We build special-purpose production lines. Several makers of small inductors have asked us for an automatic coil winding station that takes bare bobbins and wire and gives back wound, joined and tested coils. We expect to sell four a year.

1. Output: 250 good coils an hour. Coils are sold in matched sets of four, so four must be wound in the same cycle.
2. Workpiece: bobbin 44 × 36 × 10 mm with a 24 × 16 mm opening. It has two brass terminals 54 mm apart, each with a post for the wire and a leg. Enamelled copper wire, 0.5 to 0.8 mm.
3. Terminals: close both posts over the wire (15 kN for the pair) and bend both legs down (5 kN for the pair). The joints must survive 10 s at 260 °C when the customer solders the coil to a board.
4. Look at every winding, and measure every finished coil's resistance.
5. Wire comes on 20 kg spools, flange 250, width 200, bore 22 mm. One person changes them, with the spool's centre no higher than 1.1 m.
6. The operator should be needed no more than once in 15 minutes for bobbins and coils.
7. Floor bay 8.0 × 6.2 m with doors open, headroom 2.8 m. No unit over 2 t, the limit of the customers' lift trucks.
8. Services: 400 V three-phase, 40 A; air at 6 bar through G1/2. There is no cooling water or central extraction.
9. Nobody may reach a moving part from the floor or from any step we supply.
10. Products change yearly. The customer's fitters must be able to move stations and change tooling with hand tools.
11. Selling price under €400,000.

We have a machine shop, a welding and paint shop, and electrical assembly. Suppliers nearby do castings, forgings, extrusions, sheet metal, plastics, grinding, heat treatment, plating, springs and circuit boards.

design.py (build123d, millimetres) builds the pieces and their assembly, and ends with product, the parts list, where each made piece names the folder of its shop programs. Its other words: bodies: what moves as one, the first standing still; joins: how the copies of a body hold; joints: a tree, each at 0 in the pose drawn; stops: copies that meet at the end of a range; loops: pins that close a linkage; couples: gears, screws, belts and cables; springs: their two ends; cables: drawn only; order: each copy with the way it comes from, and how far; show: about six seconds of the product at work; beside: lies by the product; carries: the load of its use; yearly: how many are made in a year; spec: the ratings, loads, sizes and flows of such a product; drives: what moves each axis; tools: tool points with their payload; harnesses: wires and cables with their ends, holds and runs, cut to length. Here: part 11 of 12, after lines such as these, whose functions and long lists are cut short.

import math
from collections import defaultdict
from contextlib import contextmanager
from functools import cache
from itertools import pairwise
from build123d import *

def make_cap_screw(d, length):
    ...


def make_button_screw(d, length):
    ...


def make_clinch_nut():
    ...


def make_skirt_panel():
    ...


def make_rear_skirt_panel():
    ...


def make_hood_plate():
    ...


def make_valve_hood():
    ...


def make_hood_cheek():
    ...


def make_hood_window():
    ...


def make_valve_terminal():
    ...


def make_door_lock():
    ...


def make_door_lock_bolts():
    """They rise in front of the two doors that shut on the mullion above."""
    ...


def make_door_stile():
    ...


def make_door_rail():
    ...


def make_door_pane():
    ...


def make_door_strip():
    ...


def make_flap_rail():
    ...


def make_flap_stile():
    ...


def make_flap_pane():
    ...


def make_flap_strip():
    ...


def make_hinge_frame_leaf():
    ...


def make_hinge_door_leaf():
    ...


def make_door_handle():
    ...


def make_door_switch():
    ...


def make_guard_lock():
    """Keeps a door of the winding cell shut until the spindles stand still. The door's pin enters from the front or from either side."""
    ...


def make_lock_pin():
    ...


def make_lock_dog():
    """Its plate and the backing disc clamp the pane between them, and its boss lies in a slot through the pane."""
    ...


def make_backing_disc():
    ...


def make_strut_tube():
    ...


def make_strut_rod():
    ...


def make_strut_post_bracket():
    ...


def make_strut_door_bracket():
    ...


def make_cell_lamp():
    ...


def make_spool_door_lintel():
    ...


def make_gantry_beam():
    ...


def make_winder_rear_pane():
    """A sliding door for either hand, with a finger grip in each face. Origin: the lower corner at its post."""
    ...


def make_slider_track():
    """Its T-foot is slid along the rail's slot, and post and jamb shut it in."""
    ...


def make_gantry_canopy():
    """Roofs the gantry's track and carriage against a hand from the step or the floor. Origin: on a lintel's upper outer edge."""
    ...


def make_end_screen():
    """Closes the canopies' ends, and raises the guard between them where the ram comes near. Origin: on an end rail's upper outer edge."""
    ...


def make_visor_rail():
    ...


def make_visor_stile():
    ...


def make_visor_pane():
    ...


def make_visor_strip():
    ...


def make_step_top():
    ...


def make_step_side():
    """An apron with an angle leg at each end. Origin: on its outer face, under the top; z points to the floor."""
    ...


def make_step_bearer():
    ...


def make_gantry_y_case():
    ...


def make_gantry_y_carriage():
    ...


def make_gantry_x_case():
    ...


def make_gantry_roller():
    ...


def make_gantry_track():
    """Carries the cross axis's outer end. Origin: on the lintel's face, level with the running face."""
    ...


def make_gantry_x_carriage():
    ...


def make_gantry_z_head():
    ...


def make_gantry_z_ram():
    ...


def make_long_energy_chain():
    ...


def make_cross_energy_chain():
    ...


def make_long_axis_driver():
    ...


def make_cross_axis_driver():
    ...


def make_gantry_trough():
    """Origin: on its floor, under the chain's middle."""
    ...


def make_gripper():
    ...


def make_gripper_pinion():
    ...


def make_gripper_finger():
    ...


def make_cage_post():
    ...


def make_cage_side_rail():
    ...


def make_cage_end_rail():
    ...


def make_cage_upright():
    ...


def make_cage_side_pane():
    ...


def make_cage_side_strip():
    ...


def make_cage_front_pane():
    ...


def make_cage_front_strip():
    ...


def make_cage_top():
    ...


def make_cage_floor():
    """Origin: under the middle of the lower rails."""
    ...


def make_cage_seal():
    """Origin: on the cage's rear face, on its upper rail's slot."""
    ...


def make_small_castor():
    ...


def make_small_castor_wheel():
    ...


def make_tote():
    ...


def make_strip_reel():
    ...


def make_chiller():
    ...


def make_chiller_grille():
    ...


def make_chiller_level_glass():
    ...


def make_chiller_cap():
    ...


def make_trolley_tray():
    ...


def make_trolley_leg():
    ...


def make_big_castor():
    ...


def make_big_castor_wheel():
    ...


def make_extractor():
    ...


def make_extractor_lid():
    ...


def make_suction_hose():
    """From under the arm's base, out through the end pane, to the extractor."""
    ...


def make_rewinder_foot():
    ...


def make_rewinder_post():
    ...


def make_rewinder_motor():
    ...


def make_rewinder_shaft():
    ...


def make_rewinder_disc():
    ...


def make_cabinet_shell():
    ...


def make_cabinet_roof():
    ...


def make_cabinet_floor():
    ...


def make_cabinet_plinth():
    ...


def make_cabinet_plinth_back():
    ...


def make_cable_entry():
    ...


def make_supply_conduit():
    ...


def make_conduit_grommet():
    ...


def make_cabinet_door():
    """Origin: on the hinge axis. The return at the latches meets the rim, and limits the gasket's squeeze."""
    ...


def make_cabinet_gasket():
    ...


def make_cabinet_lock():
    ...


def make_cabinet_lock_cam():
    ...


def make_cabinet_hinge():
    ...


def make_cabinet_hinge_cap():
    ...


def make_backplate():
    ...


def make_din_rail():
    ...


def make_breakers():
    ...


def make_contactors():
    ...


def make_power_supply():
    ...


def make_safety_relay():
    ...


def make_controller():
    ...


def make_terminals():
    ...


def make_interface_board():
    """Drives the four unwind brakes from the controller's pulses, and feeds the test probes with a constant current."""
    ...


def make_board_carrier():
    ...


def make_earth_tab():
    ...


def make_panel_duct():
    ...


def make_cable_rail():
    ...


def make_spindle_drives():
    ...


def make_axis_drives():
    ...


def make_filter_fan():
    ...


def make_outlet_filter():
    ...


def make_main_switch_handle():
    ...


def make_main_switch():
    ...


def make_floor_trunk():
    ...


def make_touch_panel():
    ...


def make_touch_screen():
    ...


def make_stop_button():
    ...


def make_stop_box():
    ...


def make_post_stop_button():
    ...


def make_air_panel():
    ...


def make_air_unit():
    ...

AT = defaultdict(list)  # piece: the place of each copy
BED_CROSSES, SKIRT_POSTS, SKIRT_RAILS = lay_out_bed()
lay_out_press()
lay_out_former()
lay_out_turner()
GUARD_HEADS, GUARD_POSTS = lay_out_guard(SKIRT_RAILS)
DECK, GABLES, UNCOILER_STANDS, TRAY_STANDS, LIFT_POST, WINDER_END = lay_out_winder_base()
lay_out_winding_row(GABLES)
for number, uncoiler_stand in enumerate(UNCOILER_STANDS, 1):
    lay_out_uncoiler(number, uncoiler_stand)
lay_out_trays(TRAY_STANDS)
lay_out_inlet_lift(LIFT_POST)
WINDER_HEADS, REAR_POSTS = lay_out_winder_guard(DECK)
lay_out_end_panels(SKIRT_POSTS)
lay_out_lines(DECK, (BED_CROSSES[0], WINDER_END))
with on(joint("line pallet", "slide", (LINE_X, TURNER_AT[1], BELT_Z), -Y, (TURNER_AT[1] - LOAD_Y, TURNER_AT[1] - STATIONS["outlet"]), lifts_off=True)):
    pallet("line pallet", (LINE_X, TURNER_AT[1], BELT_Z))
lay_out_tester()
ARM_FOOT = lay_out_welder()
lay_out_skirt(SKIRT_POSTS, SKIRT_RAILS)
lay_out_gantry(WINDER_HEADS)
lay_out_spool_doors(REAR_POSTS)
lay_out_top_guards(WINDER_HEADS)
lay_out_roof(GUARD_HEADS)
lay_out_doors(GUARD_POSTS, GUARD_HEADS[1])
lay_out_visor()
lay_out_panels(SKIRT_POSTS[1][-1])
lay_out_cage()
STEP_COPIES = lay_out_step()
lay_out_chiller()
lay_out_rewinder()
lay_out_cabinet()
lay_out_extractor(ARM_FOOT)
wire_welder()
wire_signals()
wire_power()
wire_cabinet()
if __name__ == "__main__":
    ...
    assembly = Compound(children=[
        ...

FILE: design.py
        *[place * make_skirt_panel() for place in AT["Skirt panel"]],  # Skirt panel
        *[place * make_hood_plate() for place in AT["Hood plate"]],  # Hood plate
        *[place * make_valve_terminal() for place in AT["Valve terminal"]],  # Valve terminal
        *[place * make_valve_hood() for place in AT["Valve hood"]],  # Valve hood
        *[place * make_hood_cheek() for place in AT["Hood cheek"]],  # Hood cheek
        *[place * make_hood_window() for place in AT["Hood window"]],  # Hood window
        *[place * make_button_screw(4, 6) for place in AT["Button screw M4x6"]],  # Button screw M4x6
        *[place * make_rear_skirt_panel() for place in AT["Rear skirt panel"]],  # Rear skirt panel
        *[place * make_door_lock() for place in AT["Door lock"]],  # Door lock
        *[place * make_door_lock_bolts() for place in AT["Door lock bolts"]],  # Door lock bolts
        *[place * make_gantry_track() for place in AT["Gantry track"]],  # Gantry track
        *[place * make_gantry_beam() for place in AT["Gantry beam"]],  # Gantry beam
        *[place * make_gantry_y_case() for place in AT["Gantry y case"]],  # Gantry y case
        *[place * make_gantry_y_carriage() for place in AT["Gantry y carriage"]],  # Gantry y carriage
        *[place * make_cap_screw(8, 90) for place in AT["Cap screw M8x90"]],  # Cap screw M8x90
        *[place * make_gantry_x_case() for place in AT["Gantry x case"]],  # Gantry x case
        *[place * make_gantry_x_carriage() for place in AT["Gantry x carriage"]],  # Gantry x carriage
        *[place * make_gantry_roller() for place in AT["Gantry roller"]],  # Gantry roller
        *[place * make_gantry_z_head() for place in AT["Gantry z head"]],  # Gantry z head
        *[place * make_gantry_z_ram() for place in AT["Gantry z ram"]],  # Gantry z ram
        *[place * make_gripper() for place in AT["Gripper"]],  # Gripper
        *[place * make_gripper_finger() for place in AT["Gripper finger"]],  # Gripper finger
        *[place * make_gripper_pinion() for place in AT["Gripper pinion"]],  # Gripper pinion
        *[place * make_gantry_trough() for place in AT["Gantry trough"]],  # Gantry trough
        *[place * make_clinch_nut() for place in AT["Clinch nut"]],  # Clinch nut
        *[place * make_long_energy_chain() for place in AT["Long energy chain"]],  # Long energy chain
        *[place * make_long_axis_driver() for place in AT["Long axis driver"]],  # Long axis driver
        *[place * make_cross_energy_chain() for place in AT["Cross energy chain"]],  # Cross energy chain
        *[place * make_cross_axis_driver() for place in AT["Cross axis driver"]],  # Cross axis driver
        *[place * make_spool_door_lintel() for place in AT["Spool door lintel"]],  # Spool door lintel
        *[place * make_slider_track() for place in AT["Slider track"]],  # Slider track
        *[place * make_guard_lock() for place in AT["Guard lock"]],  # Guard lock
        *[place * make_winder_rear_pane() for place in AT["Winder rear pane"]],  # Winder rear pane
        *[place * make_lock_dog() for place in AT["Lock dog"]],  # Lock dog
        *[place * make_backing_disc() for place in AT["Backing disc"]],  # Backing disc
        *[place * make_gantry_canopy() for place in AT["Gantry canopy"]],  # Gantry canopy
        *[place * make_end_screen() for place in AT["End screen"]],  # End screen
        *[place * make_cell_lamp() for place in AT["Cell lamp"]],  # Cell lamp
        *[place * make_door_switch() for place in AT["Door switch"]],  # Door switch
        *[place * make_door_stile() for place in AT["Door stile"]],  # Door stile
        *[place * make_door_rail() for place in AT["Door rail"]],  # Door rail
        *[place * make_door_pane() for place in AT["Door pane"]],  # Door pane
        *[place * make_door_strip() for place in AT["Door strip"]],  # Door strip
        *[place * make_door_handle() for place in AT["Door handle"]],  # Door handle
        *[place * make_hinge_frame_leaf() for place in AT["Hinge frame leaf"]],  # Hinge frame leaf
        *[place * make_hinge_door_leaf() for place in AT["Hinge door leaf"]],  # Hinge door leaf
        *[place * make_flap_rail() for place in AT["Flap rail"]],  # Flap rail
        *[place * make_flap_stile() for place in AT["Flap stile"]],  # Flap stile
        *[place * make_flap_pane() for place in AT["Flap pane"]],  # Flap pane
        *[place * make_flap_strip() for place in AT["Flap strip"]],  # Flap strip
        *[place * make_strut_post_bracket() for place in AT["Strut post bracket"]],  # Strut post bracket
        *[place * make_strut_tube() for place in AT["Strut tube"]],  # Strut tube
        *[place * make_strut_rod() for place in AT["Strut rod"]],  # Strut rod
        *[place * make_strut_door_bracket() for place in AT["Strut door bracket"]],  # Strut door bracket
        *[place * make_visor_rail() for place in AT["Visor rail"]],  # Visor rail
        *[place * make_visor_stile() for place in AT["Visor stile"]],  # Visor stile
        *[place * make_visor_pane() for place in AT["Visor pane"]],  # Visor pane
        *[place * make_visor_strip() for place in AT["Visor strip"]],  # Visor strip
        *[place * make_lock_pin() for place in AT["Lock pin"]],  # Lock pin
        *[place * make_touch_panel() for place in AT["Touch panel"]],  # Touch panel
        *[place * make_touch_screen() for place in AT["Touch screen"]],  # Touch screen
        *[place * make_stop_button() for place in AT["Stop button"]],  # Stop button
        *[place * make_stop_box() for place in AT["Stop box"]],  # Stop box
        *[place * make_post_stop_button() for place in AT["Post stop button"]],  # Post stop button
        *[place * make_air_panel() for place in AT["Air panel"]],  # Air panel
        *[place * make_air_unit() for place in AT["Air unit"]],  # Air unit
        *[place * make_cage_post() for place in AT["Cage post"]],  # Cage post
        *[place * make_cage_side_rail() for place in AT["Cage side rail"]],  # Cage side rail
        *[place * make_cage_side_pane() for place in AT["Cage side pane"]],  # Cage side pane
        *[place * make_cage_side_strip() for place in AT["Cage side strip"]],  # Cage side strip
        *[place * make_cage_end_rail() for place in AT["Cage end rail"]],  # Cage end rail
        *[place * make_cage_upright() for place in AT["Cage upright"]],  # Cage upright
        *[place * make_cage_front_pane() for place in AT["Cage front pane"]],  # Cage front pane
        *[place * make_cage_front_strip() for place in AT["Cage front strip"]],  # Cage front strip
        *[place * make_cage_floor() for place in AT["Cage floor"]],  # Cage floor
        *[place * make_cage_seal() for place in AT["Cage seal"]],  # Cage seal
        *[place * make_small_castor() for place in AT["Small castor"]],  # Small castor
        *[place * make_small_castor_wheel() for place in AT["Small castor wheel"]],  # Small castor wheel
        *[place * make_cage_top() for place in AT["Cage top"]],  # Cage top
        *[place * make_tote() for place in AT["Tote"]],  # Tote
        *[place * make_strip_reel() for place in AT["Strip reel"]],  # Strip reel
        *[place * make_step_top() for place in AT["Step top"]],  # Step top
        *[place * make_step_side() for place in AT["Step side"]],  # Step side
        *[place * make_step_bearer() for place in AT["Step bearer"]],  # Step bearer
        *[place * make_trolley_tray() for place in AT["Trolley tray"]],  # Trolley tray
        *[place * make_trolley_leg() for place in AT["Trolley leg"]],  # Trolley leg
        *[place * make_big_castor() for place in AT["Big castor"]],  # Big castor
        *[place * make_big_castor_wheel() for place in AT["Big castor wheel"]],  # Big castor wheel
        *[place * make_chiller() for place in AT["Chiller"]],  # Chiller
        *[place * make_chiller_grille() for place in AT["Chiller grille"]],  # Chiller grille
        *[place * make_chiller_level_glass() for place in AT["Chiller level glass"]],  # Chiller level glass
        *[place * make_chiller_cap() for place in AT["Chiller cap"]],  # Chiller cap
        *[place * make_rewinder_foot() for place in AT["Rewinder foot"]],  # Rewinder foot
        *[place * make_rewinder_post() for place in AT["Rewinder post"]],  # Rewinder post
        *[place * make_rewinder_motor() for place in AT["Rewinder motor"]],  # Rewinder motor
        *[place * make_rewinder_shaft() for place in AT["Rewinder shaft"]],  # Rewinder shaft
        *[place * make_rewinder_disc() for place in AT["Rewinder disc"]],  # Rewinder disc
        *[place * make_cabinet_shell() for place in AT["Cabinet shell"]],  # Cabinet shell
        *[place * make_cabinet_floor() for place in AT["Cabinet floor"]],  # Cabinet floor
        *[place * make_cabinet_plinth() for place in AT["Cabinet plinth"]],  # Cabinet plinth
        *[place * make_cabinet_plinth_back() for place in AT["Cabinet plinth back"]],  # Cabinet plinth back
        *[place * make_earth_tab() for place in AT["Earth tab"]],  # Earth tab
        *[place * make_cable_entry() for place in AT["Cable entry"]],  # Cable entry
        *[place * make_cabinet_roof() for place in AT["Cabinet roof"]],  # Cabinet roof
        *[place * make_supply_conduit() for place in AT["Supply conduit"]],  # Supply conduit
        *[place * make_conduit_grommet() for place in AT["Conduit grommet"]],  # Conduit grommet
        *[place * make_cable_rail() for place in AT["Cable rail"]],  # Cable rail
        *[place * make_backplate() for place in AT["Backplate"]],  # Backplate
        *[place * make_din_rail() for place in AT["Din rail"]],  # Din rail
        *[place * make_breakers() for place in AT["Breakers"]],  # Breakers
        *[place * make_contactors() for place in AT["Contactors"]],  # Contactors
        *[place * make_power_supply() for place in AT["Power supply"]],  # Power supply
        *[place * make_safety_relay() for place in AT["Safety relay"]],  # Safety relay
        *[place * make_controller() for place in AT["Controller"]],  # Controller
        *[place * make_board_carrier() for place in AT["Board carrier"]],  # Board carrier
        *[place * make_terminals() for place in AT["Terminals"]],  # Terminals
        *[place * make_spindle_drives() for place in AT["Spindle drives"]],  # Spindle drives
        *[place * make_axis_drives() for place in AT["Axis drives"]],  # Axis drives
        *[place * make_interface_board() for place in AT["Interface board"]],  # Interface board
        *[place * make_panel_duct() for place in AT["Panel duct"]],  # Panel duct
        *[place * make_filter_fan() for place in AT["Filter fan"]],  # Filter fan
        *[place * make_outlet_filter() for place in AT["Outlet filter"]],  # Outlet filter
        *[place * make_main_switch() for place in AT["Main switch"]],  # Main switch
        *[place * make_main_switch_handle() for place in AT["Main switch handle"]],  # Main switch handle
        *[place * make_cabinet_door() for place in AT["Cabinet door"]],  # Cabinet door
        *[place * make_cabinet_lock() for place in AT["Cabinet lock"]],  # Cabinet lock
        *[place * make_cabinet_lock_cam() for place in AT["Cabinet lock cam"]],  # Cabinet lock cam
        *[place * make_cabinet_hinge() for place in AT["Cabinet hinge"]],  # Cabinet hinge
        *[place * make_cabinet_hinge_cap() for place in AT["Cabinet hinge cap"]],  # Cabinet hinge cap
        *[place * make_cabinet_gasket() for place in AT["Cabinet gasket"]],  # Cabinet gasket
        *[place * make_floor_trunk() for place in AT["Floor trunk"]],  # Floor trunk
        *[place * make_extractor() for place in AT["Extractor"]],  # Extractor
        *[place * make_extractor_lid() for place in AT["Extractor lid"]],  # Extractor lid
        *[place * make_suction_hose() for place in AT["Suction hose"]],  # Suction hose
    ])
